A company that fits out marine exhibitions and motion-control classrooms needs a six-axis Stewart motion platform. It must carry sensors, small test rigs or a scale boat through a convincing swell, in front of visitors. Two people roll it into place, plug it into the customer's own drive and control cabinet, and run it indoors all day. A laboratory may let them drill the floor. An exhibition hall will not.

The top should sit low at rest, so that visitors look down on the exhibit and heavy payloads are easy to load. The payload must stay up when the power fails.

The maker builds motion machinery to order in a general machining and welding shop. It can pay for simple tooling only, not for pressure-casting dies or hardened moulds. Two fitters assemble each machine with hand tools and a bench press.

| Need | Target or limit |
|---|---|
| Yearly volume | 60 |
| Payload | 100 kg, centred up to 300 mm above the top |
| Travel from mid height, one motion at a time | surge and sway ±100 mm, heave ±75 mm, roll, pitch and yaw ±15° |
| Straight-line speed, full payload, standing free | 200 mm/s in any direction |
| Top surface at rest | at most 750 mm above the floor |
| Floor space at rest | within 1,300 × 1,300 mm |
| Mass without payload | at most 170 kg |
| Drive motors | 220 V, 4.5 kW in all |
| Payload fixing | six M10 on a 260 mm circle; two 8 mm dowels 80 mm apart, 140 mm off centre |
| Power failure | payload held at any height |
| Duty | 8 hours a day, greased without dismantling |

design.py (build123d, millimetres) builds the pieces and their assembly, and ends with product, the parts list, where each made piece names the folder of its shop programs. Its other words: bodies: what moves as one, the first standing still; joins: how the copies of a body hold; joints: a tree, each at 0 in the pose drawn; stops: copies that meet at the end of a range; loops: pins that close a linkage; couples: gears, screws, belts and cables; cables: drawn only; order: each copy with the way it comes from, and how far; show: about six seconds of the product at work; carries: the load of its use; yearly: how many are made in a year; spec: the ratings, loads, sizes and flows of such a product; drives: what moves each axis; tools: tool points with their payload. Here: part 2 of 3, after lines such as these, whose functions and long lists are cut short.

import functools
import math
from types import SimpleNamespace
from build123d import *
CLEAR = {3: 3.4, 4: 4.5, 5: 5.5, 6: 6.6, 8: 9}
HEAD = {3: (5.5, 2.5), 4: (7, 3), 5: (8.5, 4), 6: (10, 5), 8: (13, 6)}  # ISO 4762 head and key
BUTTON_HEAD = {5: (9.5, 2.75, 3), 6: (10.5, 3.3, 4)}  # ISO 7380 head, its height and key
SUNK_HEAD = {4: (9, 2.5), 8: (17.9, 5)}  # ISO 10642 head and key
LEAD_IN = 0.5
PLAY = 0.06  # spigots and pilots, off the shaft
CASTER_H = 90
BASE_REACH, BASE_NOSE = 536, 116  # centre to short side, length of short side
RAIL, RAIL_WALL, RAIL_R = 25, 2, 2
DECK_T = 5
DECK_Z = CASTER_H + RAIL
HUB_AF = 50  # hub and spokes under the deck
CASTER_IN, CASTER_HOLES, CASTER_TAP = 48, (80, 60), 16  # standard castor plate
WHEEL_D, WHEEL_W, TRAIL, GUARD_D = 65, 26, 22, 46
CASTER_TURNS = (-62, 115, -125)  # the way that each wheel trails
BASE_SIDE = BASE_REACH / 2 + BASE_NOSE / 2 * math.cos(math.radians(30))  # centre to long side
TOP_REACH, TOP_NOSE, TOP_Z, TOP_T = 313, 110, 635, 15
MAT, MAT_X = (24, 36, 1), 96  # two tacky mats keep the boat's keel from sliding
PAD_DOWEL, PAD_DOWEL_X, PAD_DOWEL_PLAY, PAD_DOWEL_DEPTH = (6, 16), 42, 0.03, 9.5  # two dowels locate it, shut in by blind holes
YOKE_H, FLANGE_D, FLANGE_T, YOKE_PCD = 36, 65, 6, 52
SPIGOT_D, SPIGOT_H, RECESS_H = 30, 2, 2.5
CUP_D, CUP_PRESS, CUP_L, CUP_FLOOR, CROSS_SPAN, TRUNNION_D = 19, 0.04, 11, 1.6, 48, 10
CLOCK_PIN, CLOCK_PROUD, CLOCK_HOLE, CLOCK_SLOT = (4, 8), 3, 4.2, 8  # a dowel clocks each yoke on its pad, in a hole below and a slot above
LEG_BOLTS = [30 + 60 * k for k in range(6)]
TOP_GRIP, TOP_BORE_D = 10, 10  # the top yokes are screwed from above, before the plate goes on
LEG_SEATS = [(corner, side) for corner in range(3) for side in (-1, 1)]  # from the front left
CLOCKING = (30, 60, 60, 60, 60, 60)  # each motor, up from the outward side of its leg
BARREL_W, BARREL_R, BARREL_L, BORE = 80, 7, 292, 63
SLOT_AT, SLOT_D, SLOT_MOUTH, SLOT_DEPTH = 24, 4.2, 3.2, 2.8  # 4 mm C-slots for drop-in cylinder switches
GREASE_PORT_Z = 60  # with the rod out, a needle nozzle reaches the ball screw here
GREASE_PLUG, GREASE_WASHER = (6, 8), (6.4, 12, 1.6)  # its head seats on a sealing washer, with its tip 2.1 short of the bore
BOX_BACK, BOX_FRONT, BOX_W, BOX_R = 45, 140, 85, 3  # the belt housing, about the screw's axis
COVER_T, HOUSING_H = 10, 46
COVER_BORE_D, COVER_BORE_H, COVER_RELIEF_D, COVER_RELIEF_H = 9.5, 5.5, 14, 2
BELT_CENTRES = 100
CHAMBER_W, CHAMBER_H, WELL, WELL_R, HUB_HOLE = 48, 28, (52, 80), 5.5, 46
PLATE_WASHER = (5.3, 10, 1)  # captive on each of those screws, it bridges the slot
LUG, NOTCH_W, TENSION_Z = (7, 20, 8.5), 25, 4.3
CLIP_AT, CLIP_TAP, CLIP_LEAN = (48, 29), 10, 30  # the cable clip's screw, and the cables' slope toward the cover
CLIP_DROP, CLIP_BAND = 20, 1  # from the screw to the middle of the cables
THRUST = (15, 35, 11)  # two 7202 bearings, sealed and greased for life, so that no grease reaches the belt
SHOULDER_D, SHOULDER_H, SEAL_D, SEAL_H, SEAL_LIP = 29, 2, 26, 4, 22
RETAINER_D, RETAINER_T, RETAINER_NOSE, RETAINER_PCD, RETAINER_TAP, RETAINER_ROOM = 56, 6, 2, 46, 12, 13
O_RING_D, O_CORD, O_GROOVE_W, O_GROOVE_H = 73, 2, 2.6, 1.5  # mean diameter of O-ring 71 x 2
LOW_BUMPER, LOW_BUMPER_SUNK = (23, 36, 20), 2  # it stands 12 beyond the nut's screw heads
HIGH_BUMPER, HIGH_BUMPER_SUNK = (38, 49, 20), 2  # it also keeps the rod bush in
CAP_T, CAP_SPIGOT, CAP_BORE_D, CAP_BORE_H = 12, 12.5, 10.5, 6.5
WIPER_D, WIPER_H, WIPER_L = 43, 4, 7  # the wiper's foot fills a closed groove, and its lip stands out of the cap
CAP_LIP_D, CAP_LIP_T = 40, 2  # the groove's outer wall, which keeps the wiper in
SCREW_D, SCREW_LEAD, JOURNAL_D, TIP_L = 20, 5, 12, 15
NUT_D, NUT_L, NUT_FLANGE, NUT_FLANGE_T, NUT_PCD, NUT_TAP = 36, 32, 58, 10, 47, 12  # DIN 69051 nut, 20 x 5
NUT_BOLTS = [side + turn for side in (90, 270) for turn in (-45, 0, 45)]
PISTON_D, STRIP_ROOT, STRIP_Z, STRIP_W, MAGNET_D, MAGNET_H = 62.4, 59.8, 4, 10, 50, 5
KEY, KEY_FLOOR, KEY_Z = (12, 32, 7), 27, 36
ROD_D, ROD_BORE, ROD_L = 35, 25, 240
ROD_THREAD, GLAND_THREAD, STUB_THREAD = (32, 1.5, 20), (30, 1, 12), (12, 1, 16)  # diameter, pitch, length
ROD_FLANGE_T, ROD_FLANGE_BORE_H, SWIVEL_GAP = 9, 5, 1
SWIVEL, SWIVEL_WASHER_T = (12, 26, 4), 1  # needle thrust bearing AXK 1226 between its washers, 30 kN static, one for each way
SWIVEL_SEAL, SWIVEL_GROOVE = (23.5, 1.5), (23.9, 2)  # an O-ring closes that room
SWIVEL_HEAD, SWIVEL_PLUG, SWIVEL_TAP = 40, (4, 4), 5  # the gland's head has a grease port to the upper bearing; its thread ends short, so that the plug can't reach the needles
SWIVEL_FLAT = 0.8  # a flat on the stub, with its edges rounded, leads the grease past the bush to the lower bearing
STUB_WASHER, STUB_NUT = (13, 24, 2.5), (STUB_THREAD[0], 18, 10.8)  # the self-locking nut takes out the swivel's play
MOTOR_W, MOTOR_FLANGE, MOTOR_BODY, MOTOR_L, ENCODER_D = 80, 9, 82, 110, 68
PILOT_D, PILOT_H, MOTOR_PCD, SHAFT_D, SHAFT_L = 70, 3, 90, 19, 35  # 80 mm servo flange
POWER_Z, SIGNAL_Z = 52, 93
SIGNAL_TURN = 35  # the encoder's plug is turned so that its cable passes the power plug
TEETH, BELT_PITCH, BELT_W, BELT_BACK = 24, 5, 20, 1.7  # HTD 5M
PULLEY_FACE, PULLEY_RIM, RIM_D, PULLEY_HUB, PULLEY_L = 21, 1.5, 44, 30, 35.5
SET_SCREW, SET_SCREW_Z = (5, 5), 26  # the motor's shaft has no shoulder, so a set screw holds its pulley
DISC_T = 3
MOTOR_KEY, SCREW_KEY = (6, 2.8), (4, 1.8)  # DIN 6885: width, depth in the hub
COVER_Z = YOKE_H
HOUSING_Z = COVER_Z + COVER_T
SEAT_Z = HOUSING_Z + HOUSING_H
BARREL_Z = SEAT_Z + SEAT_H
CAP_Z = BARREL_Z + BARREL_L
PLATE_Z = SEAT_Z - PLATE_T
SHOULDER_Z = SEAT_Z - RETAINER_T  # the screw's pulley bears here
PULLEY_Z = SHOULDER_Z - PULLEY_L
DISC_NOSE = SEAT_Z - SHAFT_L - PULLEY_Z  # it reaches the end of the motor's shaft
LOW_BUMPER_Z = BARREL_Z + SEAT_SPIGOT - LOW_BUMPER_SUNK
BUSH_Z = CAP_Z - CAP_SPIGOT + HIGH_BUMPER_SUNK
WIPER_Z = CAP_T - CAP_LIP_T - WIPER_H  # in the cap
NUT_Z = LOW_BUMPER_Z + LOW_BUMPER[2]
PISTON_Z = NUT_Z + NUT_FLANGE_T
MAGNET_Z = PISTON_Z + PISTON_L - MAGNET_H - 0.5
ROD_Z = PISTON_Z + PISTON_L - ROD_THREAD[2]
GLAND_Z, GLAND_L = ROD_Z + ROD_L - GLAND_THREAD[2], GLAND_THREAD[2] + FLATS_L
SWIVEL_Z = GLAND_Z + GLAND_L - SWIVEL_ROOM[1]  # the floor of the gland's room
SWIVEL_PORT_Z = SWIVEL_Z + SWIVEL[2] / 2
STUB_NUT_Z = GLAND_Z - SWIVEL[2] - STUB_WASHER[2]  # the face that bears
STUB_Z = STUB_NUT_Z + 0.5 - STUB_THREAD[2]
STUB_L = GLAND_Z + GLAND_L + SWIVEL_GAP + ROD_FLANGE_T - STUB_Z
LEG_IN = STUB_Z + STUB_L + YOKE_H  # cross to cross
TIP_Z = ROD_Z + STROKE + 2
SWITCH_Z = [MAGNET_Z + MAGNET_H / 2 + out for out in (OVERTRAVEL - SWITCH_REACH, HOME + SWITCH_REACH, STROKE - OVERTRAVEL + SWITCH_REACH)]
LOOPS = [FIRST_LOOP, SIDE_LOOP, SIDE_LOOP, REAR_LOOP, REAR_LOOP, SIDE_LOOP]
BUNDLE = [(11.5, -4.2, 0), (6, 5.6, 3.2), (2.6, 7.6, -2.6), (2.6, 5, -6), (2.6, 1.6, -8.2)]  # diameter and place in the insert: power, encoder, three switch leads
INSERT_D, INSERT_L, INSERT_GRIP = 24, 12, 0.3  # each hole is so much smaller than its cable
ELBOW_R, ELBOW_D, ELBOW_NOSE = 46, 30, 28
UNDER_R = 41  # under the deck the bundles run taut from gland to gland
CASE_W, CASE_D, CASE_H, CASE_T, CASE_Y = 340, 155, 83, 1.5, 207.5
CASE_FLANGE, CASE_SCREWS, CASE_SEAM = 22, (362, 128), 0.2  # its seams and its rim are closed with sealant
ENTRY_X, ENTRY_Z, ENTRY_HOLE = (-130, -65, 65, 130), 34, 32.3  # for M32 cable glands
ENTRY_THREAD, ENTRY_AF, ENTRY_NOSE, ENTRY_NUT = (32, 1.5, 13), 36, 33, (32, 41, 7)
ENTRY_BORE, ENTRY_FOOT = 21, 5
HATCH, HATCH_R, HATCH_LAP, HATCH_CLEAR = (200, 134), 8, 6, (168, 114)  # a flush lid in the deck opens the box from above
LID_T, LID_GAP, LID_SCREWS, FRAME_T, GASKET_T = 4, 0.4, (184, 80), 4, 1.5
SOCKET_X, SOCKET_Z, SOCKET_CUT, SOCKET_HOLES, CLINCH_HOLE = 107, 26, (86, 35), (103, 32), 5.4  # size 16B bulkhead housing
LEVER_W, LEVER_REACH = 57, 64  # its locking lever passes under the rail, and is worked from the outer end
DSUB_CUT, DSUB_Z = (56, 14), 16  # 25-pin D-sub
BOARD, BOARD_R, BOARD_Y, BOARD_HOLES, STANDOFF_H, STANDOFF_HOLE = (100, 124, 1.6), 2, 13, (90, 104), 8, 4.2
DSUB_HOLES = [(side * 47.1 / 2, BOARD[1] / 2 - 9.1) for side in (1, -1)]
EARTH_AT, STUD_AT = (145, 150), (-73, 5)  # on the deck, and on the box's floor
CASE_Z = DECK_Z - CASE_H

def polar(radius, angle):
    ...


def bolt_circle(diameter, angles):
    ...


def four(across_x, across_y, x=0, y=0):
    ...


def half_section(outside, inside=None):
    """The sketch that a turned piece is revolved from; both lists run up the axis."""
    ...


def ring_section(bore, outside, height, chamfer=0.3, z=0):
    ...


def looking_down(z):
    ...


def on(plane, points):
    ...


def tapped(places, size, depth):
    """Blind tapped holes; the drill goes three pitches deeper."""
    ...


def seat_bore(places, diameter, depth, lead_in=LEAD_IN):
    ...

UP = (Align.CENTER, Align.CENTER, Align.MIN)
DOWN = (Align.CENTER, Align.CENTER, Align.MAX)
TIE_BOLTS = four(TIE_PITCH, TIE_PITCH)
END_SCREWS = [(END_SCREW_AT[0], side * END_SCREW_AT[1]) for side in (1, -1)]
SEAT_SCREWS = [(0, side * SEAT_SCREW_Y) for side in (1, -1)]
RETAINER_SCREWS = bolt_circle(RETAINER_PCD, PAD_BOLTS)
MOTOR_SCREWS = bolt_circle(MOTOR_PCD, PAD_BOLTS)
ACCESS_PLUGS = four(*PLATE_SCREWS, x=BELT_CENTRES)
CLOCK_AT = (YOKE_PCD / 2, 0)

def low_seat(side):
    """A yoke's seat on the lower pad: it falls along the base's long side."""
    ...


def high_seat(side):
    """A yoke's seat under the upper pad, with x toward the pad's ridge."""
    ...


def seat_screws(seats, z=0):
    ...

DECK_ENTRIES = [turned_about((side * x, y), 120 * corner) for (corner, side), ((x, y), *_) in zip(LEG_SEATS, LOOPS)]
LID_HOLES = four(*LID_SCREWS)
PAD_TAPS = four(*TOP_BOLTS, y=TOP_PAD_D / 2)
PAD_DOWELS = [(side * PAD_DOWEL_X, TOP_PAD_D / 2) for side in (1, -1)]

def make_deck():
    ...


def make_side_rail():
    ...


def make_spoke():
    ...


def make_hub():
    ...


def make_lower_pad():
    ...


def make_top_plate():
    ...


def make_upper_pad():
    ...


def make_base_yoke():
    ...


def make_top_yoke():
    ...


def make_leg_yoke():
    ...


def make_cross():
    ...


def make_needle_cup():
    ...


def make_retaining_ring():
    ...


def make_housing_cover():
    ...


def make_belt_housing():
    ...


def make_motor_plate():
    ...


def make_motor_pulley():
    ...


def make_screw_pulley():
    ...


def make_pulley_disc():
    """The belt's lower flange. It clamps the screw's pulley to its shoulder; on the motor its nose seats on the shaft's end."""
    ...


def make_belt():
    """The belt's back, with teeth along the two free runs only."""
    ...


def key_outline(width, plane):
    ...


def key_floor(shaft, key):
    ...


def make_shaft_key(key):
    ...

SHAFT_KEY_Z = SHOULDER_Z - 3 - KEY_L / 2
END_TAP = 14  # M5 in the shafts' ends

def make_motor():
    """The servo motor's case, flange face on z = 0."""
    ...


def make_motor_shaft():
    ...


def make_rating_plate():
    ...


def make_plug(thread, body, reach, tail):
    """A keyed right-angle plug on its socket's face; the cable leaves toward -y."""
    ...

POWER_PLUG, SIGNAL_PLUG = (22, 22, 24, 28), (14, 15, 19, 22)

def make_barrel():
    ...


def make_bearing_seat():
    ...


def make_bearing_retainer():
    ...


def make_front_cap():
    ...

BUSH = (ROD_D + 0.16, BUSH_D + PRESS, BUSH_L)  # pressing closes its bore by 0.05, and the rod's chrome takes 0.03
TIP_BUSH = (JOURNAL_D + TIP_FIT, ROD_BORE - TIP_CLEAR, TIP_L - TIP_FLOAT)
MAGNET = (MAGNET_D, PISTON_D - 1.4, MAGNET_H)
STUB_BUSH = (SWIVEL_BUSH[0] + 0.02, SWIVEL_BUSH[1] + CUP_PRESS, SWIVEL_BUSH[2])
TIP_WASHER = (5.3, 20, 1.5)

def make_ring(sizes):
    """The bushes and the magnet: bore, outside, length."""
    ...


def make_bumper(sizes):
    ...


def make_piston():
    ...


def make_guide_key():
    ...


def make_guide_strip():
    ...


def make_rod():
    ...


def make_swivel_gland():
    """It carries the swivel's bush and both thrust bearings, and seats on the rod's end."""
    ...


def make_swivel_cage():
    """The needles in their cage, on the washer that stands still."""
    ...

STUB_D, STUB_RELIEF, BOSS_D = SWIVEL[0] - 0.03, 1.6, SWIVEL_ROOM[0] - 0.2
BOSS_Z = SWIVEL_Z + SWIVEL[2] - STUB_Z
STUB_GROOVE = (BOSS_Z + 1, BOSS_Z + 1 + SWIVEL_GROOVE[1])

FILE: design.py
STUB_OUTSIDE = [(STUB_D, 0, 0.7), (STUB_D, STUB_THREAD[2]), (STUB_THREAD[0] - 1.5, STUB_THREAD[2]), (STUB_THREAD[0] - 1.5, STUB_THREAD[2] + STUB_RELIEF),
                (STUB_D, STUB_THREAD[2] + STUB_RELIEF), (STUB_D, BOSS_Z), (BOSS_D, BOSS_Z, 0.3),
                (BOSS_D, STUB_GROOVE[0]), (SWIVEL_GROOVE[0], STUB_GROOVE[0]), (SWIVEL_GROOVE[0], STUB_GROOVE[1]), (BOSS_D, STUB_GROOVE[1]),
                (BOSS_D, STUB_L - ROD_FLANGE_T), (FLANGE_D, STUB_L - ROD_FLANGE_T, LEAD_IN), (FLANGE_D, STUB_L, LEAD_IN)]


def make_rod_flange():
    with BuildPart() as flange:
        revolve(half_section(STUB_OUTSIDE), Axis.Z)
        seat_bore([(0, 0, STUB_L)], SPIGOT_D, RECESS_H)
        with Locations((STUB_D / 2 - SWIVEL_FLAT, 0, (GLAND_Z + SWIVEL_Z) / 2 - STUB_Z)):
            Box(STUB_D, STUB_D, SWIVEL_Z - GLAND_Z + 2 * (SWIVEL[2] - SWIVEL_WASHER_T), align=(Align.MIN, Align.CENTER, Align.CENTER), mode=Mode.SUBTRACT)
        with Locations(*on(looking_down(STUB_L - ROD_FLANGE_T), bolt_circle(YOKE_PCD, LEG_BOLTS))):
            CounterBoreHole(CLEAR[5] / 2, COVER_BORE_D / 2, ROD_FLANGE_BORE_H)
    return flange.part


SCREW_FOOT, SCREW_TIP = PULLEY_Z + DISC_NOSE + 1, TIP_Z + TIP_L
BEARING_Z = SEAT_Z + RETAINER_NOSE


def make_ball_screw():
    """In the leg's own heights; its ball track, which ends short of the seal's land, is left plain."""
    with BuildPart() as screw:
        revolve(half_section([(JOURNAL_D - 0.02, SCREW_FOOT, LEAD_IN), (JOURNAL_D - 0.02, SHOULDER_Z), (THRUST[0], SHOULDER_Z), (THRUST[0], BARREL_Z),
                              (SCREW_D, BARREL_Z, 0.3), (SCREW_D, TIP_Z, LEAD_IN), (JOURNAL_D, TIP_Z), (JOURNAL_D, SCREW_TIP, LEAD_IN)]), Axis.Z)
        extrude(key_outline(SCREW_KEY[0], Plane.YZ.offset(key_floor(JOURNAL_D, SCREW_KEY)).shift_origin((key_floor(JOURNAL_D, SCREW_KEY), 0, SHAFT_KEY_Z))), amount=JOURNAL_D, mode=Mode.SUBTRACT)
        tapped([looking_down(SCREW_FOOT), Pos(0, 0, SCREW_TIP)], 5, END_TAP)
    return screw.part


def make_ball_nut():
    with BuildPart() as nut:
        with BuildSketch():
            Circle(NUT_FLANGE / 2)
            Rectangle(NUT_D + 8, NUT_FLANGE, mode=Mode.INTERSECT)
            with Locations(*bolt_circle(NUT_PCD, NUT_BOLTS)):
                Circle(CLEAR[6] / 2, mode=Mode.SUBTRACT)
        extrude(amount=NUT_FLANGE_T)
        revolve(half_section([(NUT_D - PLAY, NUT_FLANGE_T), (NUT_D - PLAY, NUT_FLANGE_T + NUT_L, LEAD_IN)]), Axis.Z)
        Hole(SCREW_D / 2 + 0.03)
    return nut.part


def race(bearing):
    return bearing[0] + 0.32 * (bearing[1] - bearing[0])


def make_inner_ring(bearing):
    with BuildPart() as ring:
        revolve(ring_section(bearing[0], race(bearing), bearing[2]), Axis.Z)
    return ring.part


def make_outer_ring(bearing):
    """With the balls, their cage and both seals."""
    bore, outside, width = bearing
    land = bore + outside - race(bearing)
    with BuildPart() as ring:
        revolve(half_section([(outside, 0, 0.3), (outside, width, 0.3)],
                             [(land, 0), (land, 0.3), (race(bearing) + 0.06, 0.3), (race(bearing) + 0.06, width - 0.3), (land, width - 0.3), (land, width)]), Axis.Z)
    return ring.part


LOCKNUT_H = 6


def make_locknut():
    with BuildPart() as nut:
        revolve(half_section([(25, 0, 0.5), (25, LOCKNUT_H, 2)], [(THRUST[0], 0), (THRUST[0], LOCKNUT_H)]), Axis.Z)
        with PolarLocations(12.5, 4):
            Box(4, 4, LOCKNUT_H, align=UP, mode=Mode.SUBTRACT)
    return nut.part


def make_lip_seal(bore, outside, height):
    with BuildPart() as seal:
        revolve(half_section([(outside, 0, 0.3), (outside, height)], [(bore + 1.5, 0), (bore, height - 1.5), (bore, height - 0.5), (bore + 2, height), (bore + 3, 1.5), (outside - 2.5, 1.5), (outside - 2.5, height)]), Axis.Z)
    return seal.part


def make_wiper():
    """It is folded into its groove before the rod goes through."""
    neck = CAP_LIP_D - 0.4
    with BuildPart() as wiper:
        revolve(half_section([(WIPER_D, 0, 0.3), (WIPER_D, WIPER_H, 0.3), (neck, WIPER_H), (neck, WIPER_H + 1.5), (ROD_D + 1, WIPER_L)],
                             [(ROD_D + 1.5, 0), (ROD_D + 1.5, WIPER_H + 0.5), (ROD_D, WIPER_L - 0.6), (ROD_D, WIPER_L)]), Axis.Z)
    return wiper.part


def make_o_ring(bore, cord):
    with BuildPart() as ring:
        Torus((bore + cord) / 2, cord / 2)
    return ring.part


SWITCH_H, SWITCH_W, SWITCH_L = 4.6, 2.9, 23


def make_switch():
    """A drop-in cylinder switch on the floor of its slot; the cam that clamps it under the slot's lips is left out."""
    with BuildPart() as switch:
        with Locations((-1.5, 0)):
            Box(SWITCH_H, SWITCH_W, SWITCH_L, align=(Align.MIN, Align.CENTER, Align.CENTER))
    return switch.part


def make_breather():
    with BuildPart() as breather:
        with BuildSketch():
            RegularPolygon(8 / 2, 6, major_radius=False)
        extrude(amount=3)
        revolve(half_section([(5, -5, 0.5), (5, 0), (7, 3), (7, 5.5, 1)]), Axis.Z)
    return breather.part


CLIP_R = INSERT_D / 2 + CLIP_BAND


def make_cable_clip():
    """A steel band on a wall at z = 0, drawn shut round its insert by a screw at the origin; the cables run along x."""
    with BuildPart() as clip:
        with BuildSketch(Plane.YZ):
            with Locations((CLIP_DROP, CLIP_R)):
                Circle(CLIP_R)
            with Locations((-INSERT_L / 2, 0)):
                Rectangle(CLIP_DROP + INSERT_L / 2, 2 * CLIP_BAND, align=Align.MIN)
            with Locations((CLIP_DROP, CLIP_R)):
                Circle(INSERT_D / 2, mode=Mode.SUBTRACT)
        extrude(amount=INSERT_L / 2, both=True)
        Hole(CLEAR[5] / 2)
    return clip.part


def make_cable_insert():
    """As squeezed, with a hole for each cable; the slits through which they are laid in are left out."""
    with BuildPart() as insert:
        Cylinder(INSERT_D / 2, INSERT_L)
        for diameter, *spot in BUNDLE:
            with Locations(tuple(spot)):
                Hole((diameter - INSERT_GRIP) / 2)
    return insert.part


# ---- Connector box
def make_connector_box():
    """A tray with closed corners and two flanges, underside at z = 0."""
    t, half, outer = CASE_T, CASE_W / 2, 2 * CASE_T
    with BuildPart() as case:
        with BuildSketch(Plane.XZ) as across:
            Rectangle(CASE_W, CASE_H, align=(Align.CENTER, Align.MIN))
            with Locations((0, CASE_H)):
                Rectangle(CASE_W + 2 * CASE_FLANGE, t, align=(Align.CENTER, Align.MAX))
            with Locations((0, t)):
                Rectangle(CASE_W - 2 * t, CASE_H, align=(Align.CENTER, Align.MIN), mode=Mode.SUBTRACT)
            corners = lambda x, z: [v for v in across.vertices() if abs(abs(v.X) - x) + abs(v.Y - z) < 1e-6]
            fillet(corners(half, 0) + corners(half - t, CASE_H), outer)
            fillet(corners(half - t, t) + corners(half, CASE_H - t), t)
        extrude(amount=CASE_D / 2 - t - CASE_SEAM, both=True)
        with BuildSketch(Plane.YZ) as along:
            Rectangle(CASE_D, CASE_H, align=(Align.CENTER, Align.MIN))
            with Locations((0, t)):
                Rectangle(CASE_D - 2 * t, CASE_H, align=(Align.CENTER, Align.MIN), mode=Mode.SUBTRACT)
            fillet(along.vertices().group_by(Axis.Y)[0], outer)
            fillet([v for v in along.vertices() if abs(v.Y - t) < 1e-6], t)
        extrude(amount=half - outer, both=True)
        with Locations(*[(0, side * (CASE_D - t) / 2, outer) for side in (1, -1)]):
            Box(CASE_W, t, CASE_H - outer, align=UP)
        # reliefs where two bends meet
        with Locations(*four(CASE_W, CASE_D)):
            Box(2 * outer, 2 * outer, outer + CASE_SEAM, align=UP, mode=Mode.SUBTRACT)
        with Locations(*on(Plane.XY.offset(CASE_H), four(*CASE_SCREWS))):
            Hole(CLEAR[4] / 2, t)
        with Locations(STUD_AT):
            Hole(5 / 2)
        with Locations(*four(*BOARD_HOLES, y=BOARD_Y)):
            Hole(STANDOFF_HOLE / 2)
        with Locations(*on(Plane.XZ.offset(CASE_D / 2), [(x, ENTRY_Z) for x in ENTRY_X])):
            Hole(ENTRY_HOLE / 2, t)
        with BuildSketch(Plane.XZ.offset(-CASE_D / 2)):
            with Locations((0, DSUB_Z)):
                RectangleRounded(*DSUB_CUT, 1)
            with Locations((SOCKET_X, SOCKET_Z), (-SOCKET_X, SOCKET_Z)):
                RectangleRounded(*SOCKET_CUT, 1)
                with Locations(*four(*SOCKET_HOLES)):
                    Circle(CLINCH_HOLE / 2)
        extrude(amount=t, mode=Mode.SUBTRACT)
    return case.part


def hatch_outline(grow):
    with BuildSketch() as outline:
        RectangleRounded(HATCH[0] + 2 * grow, HATCH[1] + 2 * grow, HATCH_R + grow)
    return outline.sketch


def make_hatch_frame():
    """The ledge under the deck that the lid is screwed to."""
    with BuildPart() as frame:
        with BuildSketch():
            add(hatch_outline(HATCH_LAP))
            RectangleRounded(*HATCH_CLEAR, HATCH_R, mode=Mode.SUBTRACT)
        extrude(amount=FRAME_T)
        with Locations(*LID_HOLES):
            Hole(4 / 2)
    return frame.part


def make_lid_gasket():
    with BuildPart() as gasket:
        with BuildSketch():
            add(hatch_outline(-2 * LID_GAP))
            RectangleRounded(*HATCH_CLEAR, HATCH_R, mode=Mode.SUBTRACT)
        extrude(amount=GASKET_T)
        with Locations(*LID_HOLES):
            Hole(CLEAR[5] / 2)
    return gasket.part


def make_box_lid():
    with BuildPart() as lid:
        extrude(hatch_outline(-LID_GAP), amount=LID_T)
        with Locations(*on(Plane.XY.offset(LID_T), LID_HOLES)):
            CounterSinkHole(CLEAR[4] / 2, SUNK_HEAD[4][0] / 2, counter_sink_angle=90)
    return lid.part


def make_switch_board():
    with BuildPart() as board:
        with BuildSketch():
            RectangleRounded(*BOARD[:2], BOARD_R)
        extrude(amount=BOARD[2])
        with Locations(*four(*BOARD_HOLES), *DSUB_HOLES):
            Hole(3.2 / 2)
    return board.part


def make_bulkhead_socket():
    """Size 16B housing with its inserts and its one lever, which lies open toward +x; flange on z = 0."""
    with BuildPart() as socket:
        with BuildSketch():
            RectangleRounded(SOCKET_HOLES[0] + 10, 43, 4)
            with Locations(*four(*SOCKET_HOLES)):
                Circle(CLEAR[4] / 2, mode=Mode.SUBTRACT)
        extrude(amount=4)
        with BuildSketch():
            RectangleRounded(93, 43, 5)
        extrude(amount=29)
        with Locations(Plane.XZ.location * Pos(0, 15)):
            Cylinder(4, LEVER_W)
            with Locations((LEVER_REACH, 0)):
                Cylinder(5, LEVER_W - 4)
        with BuildSketch(Plane.XZ.offset(LEVER_W / 2 - 3), Plane.XZ.offset(3 - LEVER_W / 2)):
            with Locations((LEVER_REACH / 2, 15)):
                SlotCenterToCenter(LEVER_REACH, 14)
        extrude(amount=1.5, both=True)
        with BuildSketch(Plane.XY.offset(29)):
            RectangleRounded(85, 35, 2)
        extrude(amount=-12, mode=Mode.SUBTRACT)
        Box(SOCKET_CUT[0] - 2, SOCKET_CUT[1] - 2, 10, align=DOWN)
    return socket.part


def make_cable_gland():
    """On the wall at z = 0; its five-hole insert is one bore."""
    size, _, length = ENTRY_THREAD
    with BuildPart() as gland:
        revolve(half_section([(size, -length, 0.8), (size, 0), (ENTRY_AF - 1, 0), (ENTRY_AF - 1, ENTRY_NOSE, 4)]), Axis.Z)
        for z, height in ((0, ENTRY_FOOT), (11, 12)):
            with BuildSketch(Plane.XY.offset(z)):
                RegularPolygon(ENTRY_AF / 2, 6, major_radius=False)
            extrude(amount=height)
        Hole(ENTRY_BORE / 2)
    return gland.part


ELBOW_OUTLET = Plane.YZ.offset(ELBOW_R).shift_origin((ELBOW_R, 0, ENTRY_FOOT + ELBOW_R))
ELBOW_GRIP = ELBOW_NOSE - 1 - INSERT_L / 2  # the middle of its insert


def make_elbow_gland():
    """On the deck at z = 0, with its outlet toward +x."""
    size, _, length = ENTRY_THREAD
    with BuildPart() as gland:
        revolve(half_section([(size, -length, 0.8), (size, 0)]), Axis.Z)
        with BuildSketch():
            RegularPolygon(ENTRY_AF / 2, 6, major_radius=False)
        extrude(amount=ENTRY_FOOT)
        Hole(INSERT_D / 2)
        with BuildSketch(Plane.XY.offset(ENTRY_FOOT)):
            Circle(ELBOW_D / 2)
            Circle(INSERT_D / 2, mode=Mode.SUBTRACT)
        revolve(axis=Axis((ELBOW_R, 0, ENTRY_FOOT), (0, 1, 0)), revolution_arc=90)
        # the cap nut, which squeezes the insert
        with BuildSketch(ELBOW_OUTLET):
            Circle((ENTRY_AF - 1) / 2)
        extrude(amount=ELBOW_NOSE)
        chamfer(gland.faces().sort_by(Axis.X)[-1].edges(), 4)
        with BuildSketch(ELBOW_OUTLET.offset(6)):
            RegularPolygon(ENTRY_AF / 2, 6, major_radius=False)
        extrude(amount=12)
        with Locations(ELBOW_OUTLET):
            Cylinder(ENTRY_BORE / 2, ELBOW_NOSE, align=UP, mode=Mode.SUBTRACT)
            with Locations((0, 0, ELBOW_GRIP)):
                Cylinder(INSERT_D / 2, INSERT_L, mode=Mode.SUBTRACT)
    return gland.part


def make_earth_stud():
    with BuildPart() as stud:
        revolve(half_section([(5, 0), (5, 10, 0.6)]), Axis.Z)
    return stud.part


def make_standoff():
    with BuildPart() as standoff:
        Cylinder(STANDOFF_HOLE / 2, STANDOFF_H, align=UP)
        Hole(3 / 2)
    return standoff.part


def make_clinch_nut():
    with BuildPart() as nut:
        revolve(half_section([(CLINCH_HOLE, -0.9), (CLINCH_HOLE, 0), (7.9, 0), (7.9, 2)], [(4, -0.9), (4, 2)]), Axis.Z)
    return nut.part


def make_earth_lug():
    with BuildPart() as lug:
        with BuildSketch():
            Circle(5)
            Rectangle(16, 4, align=(Align.MAX, Align.CENTER))
            Circle(5.3 / 2, mode=Mode.SUBTRACT)
        extrude(amount=1)
        with Locations(Plane.YZ.offset(-13).location * Pos(0, 2.2)):
            Cylinder(2.1, 8)
    return lug.part


# ---- Casters, each with the floor at z = 0 and its wheel trailing toward +x
CASTER_PLATE_T, CASTER_HEAD = 3, 74


def make_caster_plate():
    with BuildPart() as plate:
        with BuildSketch(Plane.XY.offset(CASTER_H)):
            RectangleRounded(CASTER_HOLES[0] + 18, CASTER_HOLES[1] + 18, 7)
            with Locations(*four(*CASTER_HOLES)):
                Circle(CLEAR[8] / 2, mode=Mode.SUBTRACT)
        extrude(amount=-CASTER_PLATE_T)
        revolve(half_section([(30, CASTER_HEAD - 3), (30, CASTER_HEAD - 0.05), (16, CASTER_HEAD - 0.05), (16, CASTER_HEAD + 6.05), (52, CASTER_HEAD + 6.05, 2), (52, CASTER_H - CASTER_PLATE_T)]), Axis.Z)
    return plate.part


def make_caster_fork():
    axle, inner = (TRAIL, WHEEL_D / 2), WHEEL_W / 2 + 4
    with BuildPart() as fork:
        with BuildSketch(Plane.XZ) as cheek:
            Polygon((-20, CASTER_HEAD + 3), (-16, 54), (TRAIL - 7, axle[1] - 11), (TRAIL + 11, axle[1] - 9), (TRAIL + 12, 54), (22, CASTER_HEAD + 3), align=None)
            fillet(cheek.vertices().sort_by(Axis.Y)[:4], 8)
        extrude(amount=inner + 2.5, both=True)
        with Locations((0, 0, CASTER_HEAD)):
            Box(4 * WHEEL_D, 2 * inner, WHEEL_D, align=DOWN, mode=Mode.SUBTRACT)
        revolve(half_section([(54, CASTER_HEAD, 1), (54, CASTER_HEAD + 6, 2)]), Axis.Z)
        with Locations((0, 0, CASTER_HEAD + 6)):
            Hole(8.05, 6)
        with BuildSketch(Plane.XZ.offset(-inner - 7)):
            with Locations(axle):
                RegularPolygon(7.5, 6)
        extrude(amount=2 * inner + 14)
        with Locations((0, 0, axle[1])):
            Box(4 * WHEEL_D, WHEEL_W + 0.2, 20, mode=Mode.SUBTRACT)
        with Locations(Plane.XZ.location * Pos(*axle)):
            Cylinder(5, 2 * inner)
        # a dished thread guard on each side of the wheel
        with Locations(*[Plane((axle[0], side * (WHEEL_W + 1) / 2, axle[1]), z_dir=(0, side, 0)) for side in (1, -1)]):
            Cone(GUARD_D / 2, GUARD_D / 2 - 6, 3, align=UP)
    return fork.part


def make_caster_wheel():
    half = WHEEL_W / 2
    with BuildPart() as wheel:
        revolve(half_section([(20, -half), (22, 3 - half), (WHEEL_D - 20, 3 - half), (WHEEL_D - 18, -half), (WHEEL_D, -half), (WHEEL_D, half), (WHEEL_D - 18, half), (WHEEL_D - 20, half - 3), (22, half - 3), (20, half)],
                             [(10.1, -half), (10.1, half)]), Axis.Z)
        fillet(wheel.edges().filter_by(GeomType.CIRCLE).group_by(SortBy.RADIUS)[-1], 4)
    return wheel.part


def make_caster_brake():
    """The pedal beside the fork, which locks the wheel."""
    with BuildPart() as pedal:
        with BuildSketch(Plane.XZ.offset(WHEEL_W / 2 + 6.5)):
            with Locations((TRAIL - 10, WHEEL_D / 2 + 19)):
                SlotOverall(38, 16, rotation=-15)
        extrude(amount=9)
        fillet(pedal.faces().sort_by(Axis.Y)[0].edges(), 3)
    return pedal.part


# ---- The display boat: bow toward +x, keel on z = 0
HULL = [(-176, 46, 0, 14, 40, 50), (-140, 50, 0, 14, 42, 58), (-70, 54, 0, 15, 44, 72), (0, 55, 0, 17, 47, 79), (80, 51, 0, 22, 50, 72),
        (150, 39, 4, 31, 53, 69), (200, 25, 20, 41, 55, 65), (240, 11, 42, 51, 56, 61), (262, 1.5, 55, 56, 57, 59)]  # x, half beam, keel, chine, sheer, crown
CANOPY = [(-66, 6, 80), (-50, 20, 88), (-25, 24, 93), (-5, 20, 89), (12, 6, 80)]  # x, half width, height


def hull_section(x, beam, keel, chine, sheer, crown):
    with BuildSketch(Plane.YZ.offset(x)) as section:
        with BuildLine():
            strake = keel + 0.4 * (chine - keel)  # a spray rail on the bottom, and another along the chine
            side = [(0.3 * beam, keel), (0.52 * beam, strake), (0.6 * beam, strake), (0.8 * beam, chine), (0.88 * beam, chine), (beam, sheer)]
            Polyline(*[(-y, z) for y, z in side[::-1]], *side)
            ThreePointArc((beam, sheer), (0, crown), (-beam, sheer))
        make_face()
    return section.sketch


@functools.cache
def make_boat_hull():
    with BuildPart() as hull:
        loft([hull_section(*row) for row in HULL])
        with Locations((0, 0, 1)):
            Box(600, 200, 20, align=DOWN, mode=Mode.SUBTRACT)
    return hull.part


def make_boat_canopy():
    with BuildPart() as canopy:
        for x, half, height in CANOPY:
            with BuildSketch(Plane.YZ.offset(x)):
                with Locations((0, 68)):
                    Ellipse(half, height - 68)
        loft()
        add(make_boat_hull(), mode=Mode.SUBTRACT)
    return canopy.part


def make_boat_wing():
    with BuildPart() as wing:
        with BuildSketch(Plane.XZ):
            Polygon((-152, 100), (-148, 92), (-72, 86), (-68, 91), align=None)
        extrude(amount=40, both=True)
        for y in (-30, 26):
            with BuildSketch(Plane.XZ.offset(y)):
                Polygon((-150, 45), (-126, 93), (-76, 89), (-56, 55), (-80, 55), (-104, 80), (-118, 80), (-132, 45), align=None)
            extrude(amount=4)
        add(make_boat_hull(), mode=Mode.SUBTRACT)
    return wing.part


def make_boat_drive():
    with BuildPart() as drive:
        with BuildSketch(Plane.XZ):
            Polygon((HULL[0][0], 30), (-186, 30), (-183, 8), (-180, 4), (HULL[0][0], 6), align=None)
        extrude(amount=9, both=True)
    return drive.part


def make_boat_mat():
    with BuildPart() as mat:
        Box(*MAT, align=UP)
    return mat.part


# ---- Fasteners
@functools.cache
def make_cap_screw(size, length):
    head, key = HEAD[size]
    with BuildPart() as screw:
        revolve(half_section([(size, -length, min(0.6, 0.12 * size)), (size, 0), (head, 0), (head, size, 0.08 * size)]), Axis.Z)
        with BuildSketch(Plane.XY.offset(size)):
            RegularPolygon(key / 2, 6, major_radius=False)
        extrude(amount=-0.55 * size, mode=Mode.SUBTRACT)
    return screw.part


def make_set_screw(size, length):
    with BuildPart() as screw:
        revolve(half_section([(size, -length, 0.6), (size, 0)]), Axis.Z)
        with BuildSketch():
            RegularPolygon(size / 4, 6, major_radius=False)
        extrude(amount=-0.39 * size, mode=Mode.SUBTRACT)
    return screw.part


def make_button_screw(size, length):
    head, height, key = BUTTON_HEAD[size]
    dome = [(head * across, height * up) for across, up in ((1, 0), (1, 0.15), (0.9, 0.4), (0.7, 0.75), (0.45, 1))]
    with BuildPart() as screw:
        revolve(half_section([(size, -length, 0.6), (size, 0), *dome]), Axis.Z)
        with BuildSketch(Plane.XY.offset(height)):
            RegularPolygon(key / 2, 6, major_radius=False)
        extrude(amount=-0.65 * height, mode=Mode.SUBTRACT)
    return screw.part


def make_sunk_screw(size, length):
    head, key = SUNK_HEAD[size]
    with BuildPart() as screw:
        revolve(half_section([(size, -length, size / 10), (size, (size - head) / 2), (head, 0)]), Axis.Z)
        with BuildSketch():
            RegularPolygon(key / 2, 6, major_radius=False)
        extrude(amount=-0.4 * size, mode=Mode.SUBTRACT)
    return screw.part


def make_dowel(diameter, length):
    with BuildPart() as dowel:
        revolve(half_section([(diameter, 0, diameter / 10), (diameter, length, diameter / 10)]), Axis.Z)
    return dowel.part


def make_nut(size, across_flats, height):
    with BuildPart() as nut:
        with BuildSketch():
            RegularPolygon(across_flats / 2, 6, major_radius=False)
        extrude(amount=height)
        corners, bevel = 1.16 * across_flats, 0.05 * across_flats
        revolve(half_section([(corners, 0, bevel), (corners, height, bevel)], [(size, 0), (size, height)]), Axis.Z, mode=Mode.INTERSECT)
    return nut.part


def make_swivel_nut():
    size, _, height = STUB_NUT
    with BuildPart() as nut:
        add(make_nut(*STUB_NUT))
        revolve(half_section([(16.9, height), (14.4, 1.2 * size)], [(size, height), (size, 1.2 * size)]), Axis.Z)
    return nut.part


def make_washer(bore, outside, thickness):
    with BuildPart() as washer:
        Cylinder(outside / 2, thickness, align=UP)
        Hole(bore / 2)
    return washer.part


# ---- Where everything stands
X, Y, Z = Vector(1, 0, 0), Vector(0, 1, 0), Vector(0, 0, 1)
FLIP = Rot(180, 0, 0)
CORNERS = [Rot(0, 0, 120 * k) for k in range(3)]
LOWER_PADS = [corner * Pos(0, -BASE_REACH, CASTER_H) for corner in CORNERS]
UPPER_PADS = [corner * Rot(0, 0, 60) * Pos(0, -TOP_REACH, TOP_Z) for corner in CORNERS]
CASTERS = [pad * Pos(0, CASTER_IN, -CASTER_H) for pad in LOWER_PADS]
FORKS = [Pos(caster.position) * Rot(0, 0, turn) for caster, turn in zip(CASTERS, CASTER_TURNS)]
WHEELS = [fork * Pos(TRAIL, 0, WHEEL_D / 2) * Rot(90, 0, 0) for fork in FORKS]
CASE = Pos(0, CASE_Y, CASE_Z)
SOCKETS = [CASE * Plane((side * SOCKET_X, CASE_D / 2, SOCKET_Z), side * X, Y).location for side in (1, -1)]
DECK_GLANDS = [Pos(*p, DECK_Z + DECK_T) * CORNERS[corner] * Rot(0, 0, -90 - side * turn) for p, (corner, side), (_, turn, *_) in zip(DECK_ENTRIES, LEG_SEATS, LOOPS)]
BOX_GLANDS = [CASE * Pos(x, -CASE_D / 2, ENTRY_Z) * Rot(90, 0, 0) for x in ENTRY_X]
LID = Pos(0, CASE_Y, DECK_Z + DECK_T - LID_T)
BOX_LUG = CASE * Pos(*STUD_AT, CASE_T) * Rot(0, 0, -90)
BOARD_PLACE = CASE * Pos(0, BOARD_Y, STANDOFF_H)
BOAT = Pos(0, 0, TOP_Z + TOP_T + MAT[2] - 1)


def point(place, x=0, y=0, z=0):
    return (place * Pos(x, y, z)).position


def way(place, x=0, y=0, z=0):
    return point(place, x, y, z) - place.position


def make_leg_frames(index):
    """The seats, cross axes and frames of one leg, numbered from the front left."""
    corner, side = LEG_SEATS[index]
    low, high = LOWER_PADS[corner] * low_seat(side), UPPER_PADS[(corner + index % 2 - 1) % 3] * high_seat(-side)
    foot, head = point(low, z=YOKE_H), point(high, z=YOKE_H)
    along = (head - foot).normalized()
    low_axis, high_axis = side * way(low, x=1).cross(along).normalized(), way(high, x=1).cross(along).normalized()
    out = (head - foot).length - LEG_IN
    frame = Plane(foot, low_axis, along).location * Rot(0, 0, -side * CLOCKING[index])
    return SimpleNamespace(
        n=index + 1, side=side, low=low, high=high, foot=foot, head=head, along=along, low_axis=low_axis, high_axis=high_axis, out=out,
        frame=frame, rod=frame * Pos(0, 0, out), motor=frame * Pos(BELT_CENTRES, 0, SEAT_Z) * Rot(0, 0, 90 + 90 * side),
        low_yoke=Plane(foot + along * YOKE_H, low_axis, -along).location, high_yoke=Plane(head - along * YOKE_H, high_axis, along).location)


LEGS = [make_leg_frames(index) for index in range(6)]


def switch_slots(leg):
    """Low limit, home and high limit: the middle of each one's slot, with x out of the barrel."""
    deep = BARREL_W / 2 - SLOT_DEPTH
    return [Rot(0, 0, 90 * leg.side) * Pos(deep, -leg.side * SLOT_AT), Rot(0, 0, 90 * leg.side) * Pos(deep, leg.side * SLOT_AT), Pos(deep, leg.side * SLOT_AT)]


ENTRIES = [(-1, 0), (1, 0), (1, 1), (1, 2), (-1, 2), (-1, 1)]  # each leg's side of the connector box, and its row; the last row enters through the deck
TO_CLIP_SCREW, THROUGH_CLIP = Z.rotate(Axis.Y, -CLIP_LEAN), -X.rotate(Axis.Y, -CLIP_LEAN)
TO_ENCODER_PLUG = Z.rotate(Axis.Y, SIGNAL_TURN)

@functools.cache
def bundle_line(n):
    """The middle of a leg's bundle, through clip, loop, elbow and the gland in the box: body, place, heading and the insert's two axes at each station."""
    leg, elbow, (wall, row) = LEGS[n - 1], DECK_GLANDS[n - 1], ENTRIES[n - 1]
    clip = Vector(CLIP_AT[0], leg.side * (BOX_W / 2 + CLIP_R), HOUSING_Z + CLIP_AT[1]) - TO_CLIP_SCREW * CLIP_DROP
    leaving, outlet = way(leg.frame, *THROUGH_CLIP), elbow * ELBOW_OUTLET.location
    line = [(f"cylinder {n}", point(leg.frame, *(clip + THROUGH_CLIP * end * INSERT_L / 2)), leaving) for end in (-1, 1)]
    corner, (middle, heading) = CORNERS[LEG_SEATS[n - 1][0]], [(leg.side * x, y, z) for x, y, z in LOOPS[n - 1][2:]]
    line += [("base", point(corner, *middle), way(corner, *heading).normalized()), ("base", point(outlet, z=ELBOW_NOSE), way(elbow, x=-1))]
    for angle in (90, 45, 0):
        across, up = polar(ELBOW_R, angle)
        line.append(("base", point(elbow, ELBOW_R - across, 0, ENTRY_FOOT + up), way(elbow, -up, 0, -across).normalized()))
    foot = point(elbow, z=-ENTRY_THREAD[2])
    line.append(("base", foot, -Z))
    if row < 2:
        entry = BOX_GLANDS[2 + row if wall > 0 else 1 - row]
        mouth = point(entry, z=ENTRY_NOSE + 2)
        level = Vector(mouth.X - foot.X, mouth.Y - UNDER_R - foot.Y).normalized()
        line += [("base", foot + (level - Z) * UNDER_R, level), ("base", mouth, Y), ("base", point(entry, z=-ENTRY_THREAD[2] - 2), Y)]
    else:
        line.append(("base", foot + (Y - Z) * ELBOW_R, Y))
    across, last, stations = way(leg.frame, *TO_CLIP_SCREW), leaving, []
    for body, spot, heading in line:
        if last.get_angle(heading) > 0.1:
            across = across.rotate(Axis((0, 0, 0), last.cross(heading)), last.get_angle(heading))
        stations.append((body, spot, heading, across, leg.side * heading.cross(across)))
        last = heading
    return stations


def insert_place(station, further):
    _, spot, heading, across, aside = station
    return Plane(spot + heading * further, across, across.cross(aside)).location


GLAND_INSERTS = [insert_place(bundle_line(leg.n)[3], ELBOW_NOSE - ELBOW_GRIP) for leg in LEGS]


@functools.cache
def leg_places(n):
    """The places of one leg's copies, by piece."""
    leg = LEGS[n - 1]
    frame, rod, motor, side = leg.frame, leg.rod, leg.motor, leg.side
    at = lambda place, z, spots=((0, 0),), turn=Location(): [place * Pos(*spot, z) * turn for spot in spots]
    flank = lambda x, y, z, up: frame * Plane((x, side * y, z), up.cross(side * Y), side * Y).location
    cups = [yoke * Pos(0, 0, YOKE_H) * Rot(0, 0, turn) * Pos(CROSS_SPAN / 2, 0) * Rot(0, -90, 0) for yoke in (leg.low, leg.low_yoke, leg.high, leg.high_yoke) for turn in (0, 180)]
    shafts = [frame, frame * Pos(BELT_CENTRES, 0) * Rot(0, 0, 90 + 90 * side)]
    thrusts = [rod * Pos(0, 0, SWIVEL_Z), rod * Pos(0, 0, GLAND_Z) * FLIP]
    clip = flank(CLIP_AT[0], BOX_W / 2, HOUSING_Z + CLIP_AT[1], -TO_CLIP_SCREW)
    port = frame * Pos(-BARREL_W / 2, 0, BARREL_Z + GREASE_PORT_Z) * Rot(0, -90, 0)
    return {
        "Base yoke": [leg.low],
        "Top yoke": [leg.high],
        "Leg yoke": [leg.low_yoke, leg.high_yoke],
        "Cross": [Plane(centre, way(seat, x=1), way(seat, x=1).cross(axis)).location for centre, seat, axis in ((leg.foot, leg.low, leg.low_axis), (leg.head, leg.high, leg.high_axis))],
        "Needle cup": cups,
        "Retaining ring": cups,
        "Clock pin": [seat * Pos(*CLOCK_AT, -CLOCK_PROUD) for seat in (leg.low, leg.high)],
        "Pad screw": [*seat_screws([leg.low], FLANGE_T), *[place * FLIP for place in seat_screws([leg.high], -TOP_GRIP)]],
        "Yoke screw": [place for yoke, grip in ((leg.low_yoke, COVER_T - COVER_BORE_H), (leg.high_yoke, ROD_FLANGE_T - ROD_FLANGE_BORE_H)) for place in at(yoke, -grip, bolt_circle(YOKE_PCD, LEG_BOLTS), FLIP)],
        "Housing cover": at(frame, COVER_Z),
        "Tie bolt": at(frame, COVER_Z, TIE_BOLTS, FLIP),
        "Cover screw": at(frame, COVER_Z, END_SCREWS, FLIP),
        "Access plug": at(frame, COVER_Z, ACCESS_PLUGS, FLIP),
        "Belt housing": at(frame, HOUSING_Z),
        "Housing screw": at(frame, HOUSING_Z + CHAMBER_H, SEAT_SCREWS, FLIP),
        "Motor plate": at(frame, PLATE_Z, [(BELT_CENTRES, 0)]),
        "Plate screw": at(frame, HOUSING_Z + CHAMBER_H - PLATE_WASHER[2], ACCESS_PLUGS, FLIP),
        "Plate washer": at(frame, HOUSING_Z + CHAMBER_H, ACCESS_PLUGS, FLIP),
        "Tension screw": at(frame, PLATE_Z + TENSION_Z, [(BOX_FRONT, 0)], Rot(0, 90, 0)),
        "Servo motor": [motor],
        "Motor shaft": [motor],
        "Rating plate": [motor * Pos((MOTOR_W - 1) / 2, 0, MOTOR_BODY / 2)],
        "Motor screw": at(motor, MOTOR_FLANGE, MOTOR_SCREWS),
        "Power plug": [flank(BELT_CENTRES, MOTOR_W / 2 + 3, SEAT_Z + POWER_Z, Z)],
        "Encoder plug": [flank(BELT_CENTRES, MOTOR_W / 2 + 3, SEAT_Z + SIGNAL_Z, TO_ENCODER_PLUG)],
        "Screw key": [shafts[0] * Pos(key_floor(JOURNAL_D, SCREW_KEY), 0, SHAFT_KEY_Z)],
        "Motor key": [shafts[1] * Pos(key_floor(SHAFT_D, MOTOR_KEY), 0, SHAFT_KEY_Z)],
        "Screw pulley": at(shafts[0], PULLEY_Z),
        "Motor pulley": at(shafts[1], PULLEY_Z),
        "Set screw": at(shafts[1], PULLEY_Z + SET_SCREW_Z, [(0, SHAFT_D / 2 + SET_SCREW[1])], Rot(-90, 0, 0)),
        "Pulley disc": [shaft * Pos(0, 0, PULLEY_Z - DISC_T) for shaft in shafts],
        "Pulley screw": [shaft * Pos(0, 0, PULLEY_Z - DISC_T) * FLIP for shaft in shafts],
        "Belt": at(frame, PULLEY_Z + (PULLEY_FACE - BELT_W) / 2),
        "Cable clip": [clip],
        "Clip insert": [insert_place(bundle_line(n)[0], INSERT_L / 2)],
        "Clip screw": at(clip, 2 * CLIP_BAND),
        "Bearing seat": at(frame, SEAT_Z),
        "Bearing retainer": at(frame, SHOULDER_Z),
        "Retainer screw": at(frame, SHOULDER_Z, RETAINER_SCREWS, FLIP),
        "Thrust inner ring": [frame * Pos(0, 0, BEARING_Z + k * THRUST[2]) for k in (1, 0)],
        "Thrust outer ring": [frame * Pos(0, 0, BEARING_Z + k * THRUST[2]) for k in (1, 0)],
        "Locknut": at(frame, BEARING_Z - LOCKNUT_H),
        "Shaft seal": at(frame, LOW_BUMPER_Z - SEAL_H),
        "Lower bumper": at(frame, LOW_BUMPER_Z),
        "O-ring": [frame * Pos(0, 0, z) for z in (BARREL_Z - O_GROOVE_H / 2, CAP_Z + O_GROOVE_H / 2)],
        "Ball screw": [frame],
        "Tip bush": at(frame, TIP_Z),
        "Tip washer": at(frame, TIP_Z + TIP_L),
        "Tip screw": at(frame, TIP_Z + TIP_L + TIP_WASHER[2]),
        "Barrel": at(frame, BARREL_Z),
        "Grease washer": [port],
        "Grease plug": at(port, GREASE_WASHER[2]),
        "Switch": [frame * slot * Pos(0, 0, z) for slot, z in zip(switch_slots(leg), SWITCH_Z)],
        "Front cap": at(frame, CAP_Z),
        "Cap screw": at(frame, CAP_Z + CAP_T - CAP_BORE_H, TIE_BOLTS),
        "Rod bush": at(frame, BUSH_Z),
        "Upper bumper": at(frame, BUSH_Z, turn=FLIP),
        "Wiper": at(frame, CAP_Z + WIPER_Z),
        "Breather": at(frame, CAP_Z + CAP_T / 2, [(-BARREL_W / 2, 0)], Rot(0, -90, 0)),
        "Ball nut": at(rod, NUT_Z),
        "Nut screw": at(rod, NUT_Z, bolt_circle(NUT_PCD, NUT_BOLTS), FLIP),
        "Piston": at(rod, PISTON_Z),
        "Guide strip": at(rod, PISTON_Z + STRIP_Z + 0.15),
        "Guide key": [rod * Plane((KEY_FLOOR, 0, PISTON_Z + KEY_Z), Z, X).location],
        "Magnet ring": at(rod, MAGNET_Z),
        "Rod": at(rod, ROD_Z),
        "Swivel gland": at(rod, GLAND_Z),
        "Swivel bush": at(rod, GLAND_Z + 1),
        "Swivel plug": at(rod, SWIVEL_PORT_Z, [(SWIVEL_HEAD / 2 - 0.3, 0)], Rot(0, 90, 0)),
        "Swivel cage": thrusts,
        "Swivel race": [place * Pos(0, 0, SWIVEL[2] - SWIVEL_WASHER_T) for place in thrusts],
        "Swivel seal": at(rod, STUB_Z + sum(STUB_GROOVE) / 2),
        "Swivel washer": at(rod, STUB_NUT_Z),
        "Swivel nut": at(rod, STUB_NUT_Z, turn=FLIP),
        "Rod flange": [leg.high_yoke * Pos(0, 0, -STUB_L)],
    }


def in_legs(name, piece):
    return [place * piece for leg in LEGS for place in leg_places(leg.n)[name]]


def of(leg, name, first=0, last=None):
    """The names of one leg's copies of a piece."""
    count = len(leg_places(leg.n)[name])
    return [f"{name}-{(leg.n - 1) * count + k + 1}" for k in range(count)][first:last]


def numbered(name, count, first=1):
    return [f"{name}-{k}" for k in range(first, first + count)]


def each(places, piece):
    return [place * piece for place in places]


if __name__ == "__main__":
    assembly = Compound(children=[
        Pos(0, 0, DECK_Z) * make_deck(),  # Deck-1
        Pos(0, 0, CASTER_H) * make_hub(),  # Hub-1
        *each([corner * Rot(0, 0, -90) * Pos(HUB_AF / 2, 0, CASTER_H + RAIL / 2) for corner in CORNERS], make_spoke()),  # Spoke
        *each([corner * Pos(0, BASE_SIDE - RAIL / 2, CASTER_H + RAIL / 2) for corner in CORNERS], make_side_rail()),  # Side rail
        *each(LOWER_PADS, make_lower_pad()),  # Lower pad
        *each(CASTERS, make_caster_plate()),  # Caster plate
        *each(FORKS, make_caster_fork()),  # Caster fork
        *each(FORKS, make_caster_brake()),  # Caster brake
        *each(WHEELS, make_caster_wheel()),  # Caster wheel
        *each([caster * Pos(*p, CASTER_H - CASTER_PLATE_T) * FLIP for caster in CASTERS for p in four(*CASTER_HOLES)], make_cap_screw(8, 16)),  # Caster screw
        Pos(0, CASE_Y, DECK_Z - FRAME_T) * make_hatch_frame(),  # Hatch frame-1
        LID * make_box_lid(),  # Box lid-1
        LID * Pos(0, 0, -GASKET_T) * make_lid_gasket(),  # Lid gasket-1
        *each([LID * Pos(*p, LID_T) for p in LID_HOLES], make_sunk_screw(4, 10)),  # Lid screw
        CASE * make_connector_box(),  # Connector box-1
        *each([CASE * Pos(*p, CASE_H - CASE_T) * FLIP for p in four(*CASE_SCREWS)], make_cap_screw(4, 6)),  # Box screw
        *each(DECK_GLANDS, make_elbow_gland()),  # Elbow gland
        *each(GLAND_INSERTS, make_cable_insert()),  # Gland insert
        *each(BOX_GLANDS, make_cable_gland()),  # Cable gland
        *each([gland * Pos(0, 0, -wall) * FLIP for glands, wall in ((DECK_GLANDS, DECK_T), (BOX_GLANDS, CASE_T)) for gland in glands], make_nut(*ENTRY_NUT)),  # Gland nut
        *each(SOCKETS, make_bulkhead_socket()),  # Bulkhead socket
        *each([socket * Pos(*p, 4) for socket in SOCKETS for p in four(*SOCKET_HOLES)], make_cap_screw(4, 8)),  # Socket screw
        *each([socket * Pos(*p, -CASE_T) * FLIP for socket in SOCKETS for p in four(*SOCKET_HOLES)], make_clinch_nut()),  # Socket nut
        *each([CASE * Pos(*p) for p in four(*BOARD_HOLES, y=BOARD_Y)], make_standoff()),  # Standoff
        BOARD_PLACE * make_switch_board(),  # Switch board-1
        *each([BOARD_PLACE * Pos(*p, BOARD[2]) for p in four(*BOARD_HOLES)], make_cap_screw(3, 6)),  # Board screw
        *each([Pos(*EARTH_AT, DECK_Z) * FLIP, BOX_LUG], make_earth_lug()),  # Earth lug
        CASE * Pos(*STUD_AT) * make_earth_stud(),  # Earth stud-1
        BOX_LUG * Pos(0, 0, 1) * make_nut(5, 8, 4.7),  # Earth nut-1
        Pos(*EARTH_AT, DECK_Z - 1) * FLIP * make_cap_screw(5, 6),  # Earth screw-1
        Pos(0, 0, TOP_Z) * make_top_plate(),  # Top plate-1
        *each(UPPER_PADS, make_upper_pad()),  # Upper pad
        *each([pad * Pos(*p, -PAD_DOWEL[1] / 2) for pad in UPPER_PADS for p in PAD_DOWELS], make_dowel(*PAD_DOWEL)),  # Pad dowel
        *each([pad * Pos(*p, TOP_T) for pad in UPPER_PADS for p in PAD_TAPS], make_sunk_screw(8, 25)),  # Top screw
        *each([Pos(side * MAT_X, 0, TOP_Z + TOP_T) for side in (1, -1)], make_boat_mat()),  # Boat mat
        BOAT * make_boat_hull(),  # Boat hull-1
        BOAT * make_boat_canopy(),  # Boat canopy-1
        BOAT * make_boat_wing(),  # Boat wing-1
        BOAT * make_boat_drive(),  # Boat drive-1
        *in_legs("Base yoke", make_base_yoke()),  # Base yoke
        *in_legs("Top yoke", make_top_yoke()),  # Top yoke
        *in_legs("Leg yoke", make_leg_yoke()),  # Leg yoke
        *in_legs("Cross", make_cross()),  # Cross
        *in_legs("Needle cup", make_needle_cup()),  # Needle cup
        *in_legs("Retaining ring", make_retaining_ring()),  # Retaining ring
        *in_legs("Clock pin", make_dowel(*CLOCK_PIN)),  # Clock pin
        *in_legs("Pad screw", make_cap_screw(5, 16)),  # Pad screw
        *in_legs("Yoke screw", make_cap_screw(5, 10)),  # Yoke screw
        *in_legs("Housing cover", make_housing_cover()),  # Housing cover
        *in_legs("Tie bolt", make_cap_screw(6, 100)),  # Tie bolt
        *in_legs("Cover screw", make_cap_screw(6, 20)),  # Cover screw
        *in_legs("Access plug", make_set_screw(8, 6)),  # Access plug
        *in_legs("Belt housing", make_belt_housing()),  # Belt housing
        *in_legs("Housing screw", make_cap_screw(5, 30)),  # Housing screw
        *in_legs("Motor plate", make_motor_plate()),  # Motor plate
        *in_legs("Plate screw", make_cap_screw(5, 16)),  # Plate screw
        *in_legs("Plate washer", make_washer(*PLATE_WASHER)),  # Plate washer
        *in_legs("Tension screw", make_cap_screw(4, 20)),  # Tension screw
        *in_legs("Servo motor", make_motor()),  # Servo motor
        *in_legs("Motor shaft", make_motor_shaft()),  # Motor shaft
        *in_legs("Rating plate", make_rating_plate()),  # Rating plate
        *in_legs("Motor screw", make_cap_screw(6, 20)),  # Motor screw
        *in_legs("Power plug", make_plug(*POWER_PLUG)),  # Power plug
        *in_legs("Encoder plug", make_plug(*SIGNAL_PLUG)),  # Encoder plug
        *in_legs("Screw key", make_shaft_key(SCREW_KEY)),  # Screw key
        *in_legs("Motor key", make_shaft_key(MOTOR_KEY)),  # Motor key
        *in_legs("Screw pulley", make_screw_pulley()),  # Screw pulley
        *in_legs("Motor pulley", make_motor_pulley()),  # Motor pulley
        *in_legs("Set screw", make_set_screw(*SET_SCREW)),  # Set screw
        *in_legs("Pulley disc", make_pulley_disc()),  # Pulley disc
        *in_legs("Pulley screw", make_button_screw(5, 20)),  # Pulley screw
        *in_legs("Belt", make_belt()),  # Belt
        *in_legs("Cable clip", make_cable_clip()),  # Cable clip
        *in_legs("Clip insert", make_cable_insert()),  # Clip insert
        *in_legs("Clip screw", make_cap_screw(5, 10)),  # Clip screw
        *in_legs("Bearing seat", make_bearing_seat()),  # Bearing seat
        *in_legs("Bearing retainer", make_bearing_retainer()),  # Bearing retainer
        *in_legs("Retainer screw", make_cap_screw(5, 16)),  # Retainer screw
        *in_legs("Thrust inner ring", make_inner_ring(THRUST)),  # Thrust inner ring
        *in_legs("Thrust outer ring", make_outer_ring(THRUST)),  # Thrust outer ring
        *in_legs("Locknut", make_locknut()),  # Locknut
        *in_legs("Shaft seal", make_lip_seal(SCREW_D, SEAL_D, SEAL_H)),  # Shaft seal
        *in_legs("Lower bumper", make_bumper(LOW_BUMPER)),  # Lower bumper
        *in_legs("O-ring", make_o_ring(O_RING_D - O_CORD, O_CORD)),  # O-ring
        *in_legs("Ball screw", make_ball_screw()),  # Ball screw
        *in_legs("Tip bush", make_ring(TIP_BUSH)),  # Tip bush
        *in_legs("Tip washer", make_washer(*TIP_WASHER)),  # Tip washer
        *in_legs("Tip screw", make_cap_screw(5, 12)),  # Tip screw
        *in_legs("Barrel", make_barrel()),  # Barrel
        *in_legs("Grease washer", make_washer(*GREASE_WASHER)),  # Grease washer
        *in_legs("Grease plug", make_button_screw(*GREASE_PLUG)),  # Grease plug
        *in_legs("Switch", make_switch()),  # Switch
        *in_legs("Front cap", make_front_cap()),  # Front cap
        *in_legs("Cap screw", make_cap_screw(6, 25)),  # Cap screw
        *in_legs("Rod bush", make_ring(BUSH)),  # Rod bush
        *in_legs("Upper bumper", make_bumper(HIGH_BUMPER)),  # Upper bumper
        *in_legs("Wiper", make_wiper()),  # Wiper
        *in_legs("Breather", make_breather()),  # Breather
        *in_legs("Ball nut", make_ball_nut()),  # Ball nut
        *in_legs("Nut screw", make_cap_screw(6, 20)),  # Nut screw
        *in_legs("Piston", make_piston()),  # Piston
        *in_legs("Guide strip", make_guide_strip()),  # Guide strip
        *in_legs("Guide key", make_guide_key()),  # Guide key
        *in_legs("Magnet ring", make_ring(MAGNET)),  # Magnet ring
        *in_legs("Rod", make_rod()),  # Rod
        *in_legs("Swivel gland", make_swivel_gland()),  # Swivel gland
        *in_legs("Swivel bush", make_ring(STUB_BUSH)),  # Swivel bush
        *in_legs("Swivel plug", make_set_screw(*SWIVEL_PLUG)),  # Swivel plug
        *in_legs("Swivel cage", make_swivel_cage()),  # Swivel cage
        *in_legs("Swivel race", make_washer(*SWIVEL[:2], SWIVEL_WASHER_T)),  # Swivel race
        *in_legs("Swivel seal", make_o_ring(*SWIVEL_SEAL)),  # Swivel seal
        *in_legs("Swivel washer", make_washer(*STUB_WASHER)),  # Swivel washer
        *in_legs("Swivel nut", make_swivel_nut()),  # Swivel nut
        *in_legs("Rod flange", make_rod_flange()),  # Rod flange
    ])


# ---- The product
def made(name, material, finish):
    return {name: {"folder": name.lower().replace(" ", "_"), "material": material, "finish": finish}}


def bought(name, what, finish=None, **more):
    return {name: {"bought": what, **({"finish": finish} if finish else {}), **more}}


def thread(male, d, pitch, start, end):
    return {"male": male, "d": d, "pitch": pitch, "from": list(start), "to": list(end)}


def axial(male, d, pitch, z0, z1):
    return thread(male, d, pitch, (0, 0, z0), (0, 0, z1))


STEEL, ALLOY = "mild steel S235", "aluminium 6061-T6"
GREY, WHITE, BLACK, OLIVE = "#a9b4ad paint", "white paint", "black anodised", "#55583a paint"
MOTOR = "AC servo motor 80 mm, 220 V 750 W, 3000 rpm, 2.4 Nm, with 24 V brake and 17-bit absolute encoder"
BALL_SCREW = "ball screw 20 x 5 with flanged nut, ends machined"
CASTER, SPEEDBOAT = "swivel castor 65 mm with side brake, 150 kg", "model speedboat 440 mm"
THRUST_BEARING = "angular contact ball bearing 7202 B-2RS, 15 x 35 x 11, sealed, ground for pairing"
SWIVEL_BEARING = "needle thrust bearing AXK 1226 with two washers AS 1226, 12 x 26 x 4"
PULLEY = "timing pulley HTD 24-5M for a 20 mm belt, one flange, hard-anodised"
CLIP = "cable clamp DIN 3016 24 x 12 for M5, with a slit five-hole rubber insert"
ELBOW = "swept 90 degree cable gland M32 x 1.5 with a slit five-hole rubber insert"
SCREWS = {"Caster screw": "M8x16", "Box screw": "M4x6", "Socket screw": "M4x8", "Board screw": "M3x6", "Earth screw": "M5x6", "Pad screw": "M5x16", "Yoke screw": "M5x10",
          "Tie bolt": "M6x100", "Cover screw": "M6x20", "Housing screw": "M5x30", "Plate screw": "M5x16", "Tension screw": "M4x20", "Motor screw": "M6x20",
          "Clip screw": "M5x10", "Retainer screw": "M5x16", "Tip screw": "M5x12", "Cap screw": "M6x25", "Nut screw": "M6x20"}

PIECES = {
    **made("Deck", STEEL, GREY), **made("Hub", STEEL, GREY), **made("Spoke", STEEL, GREY), **made("Side rail", STEEL, GREY),
    **made("Lower pad", STEEL, "#dfe1e0 paint"), **made("Top plate", STEEL, "#e4e6e4 paint"), **made("Upper pad", STEEL, "#e4e6e4 paint"),
    **made("Connector box", "steel DC01", GREY), **made("Switch board", "FR4", "green plastic"),
    **made("Hatch frame", STEEL, GREY), **made("Box lid", STEEL, GREY), **made("Lid gasket", "foam", "black rubber"),
    **made("Base yoke", "cast steel", WHITE), **made("Top yoke", "cast steel", WHITE), **made("Leg yoke", "cast steel", WHITE),
    **made("Housing cover", ALLOY, BLACK), **made("Belt housing", ALLOY, BLACK), **made("Motor plate", ALLOY, BLACK),
    **made("Pulley disc", ALLOY, "aluminium"),
    **made("Bearing seat", ALLOY, BLACK), **made("Bearing retainer", "steel C45", "blackened steel"),
    **made("Barrel", "aluminium 6063-T6", "anodised aluminium"), **made("Front cap", ALLOY, BLACK),
    **made("Rod bush", "phosphor bronze", "bronze"), **made("Lower bumper", "TPU", "#c89a3c plastic"), **made("Upper bumper", "TPU", "#c89a3c plastic"),
    **made("Tip bush", "acetal (POM)", "white plastic"), **made("Guide key", "acetal (POM)", "white plastic"), **made("Piston", ALLOY, "aluminium"),
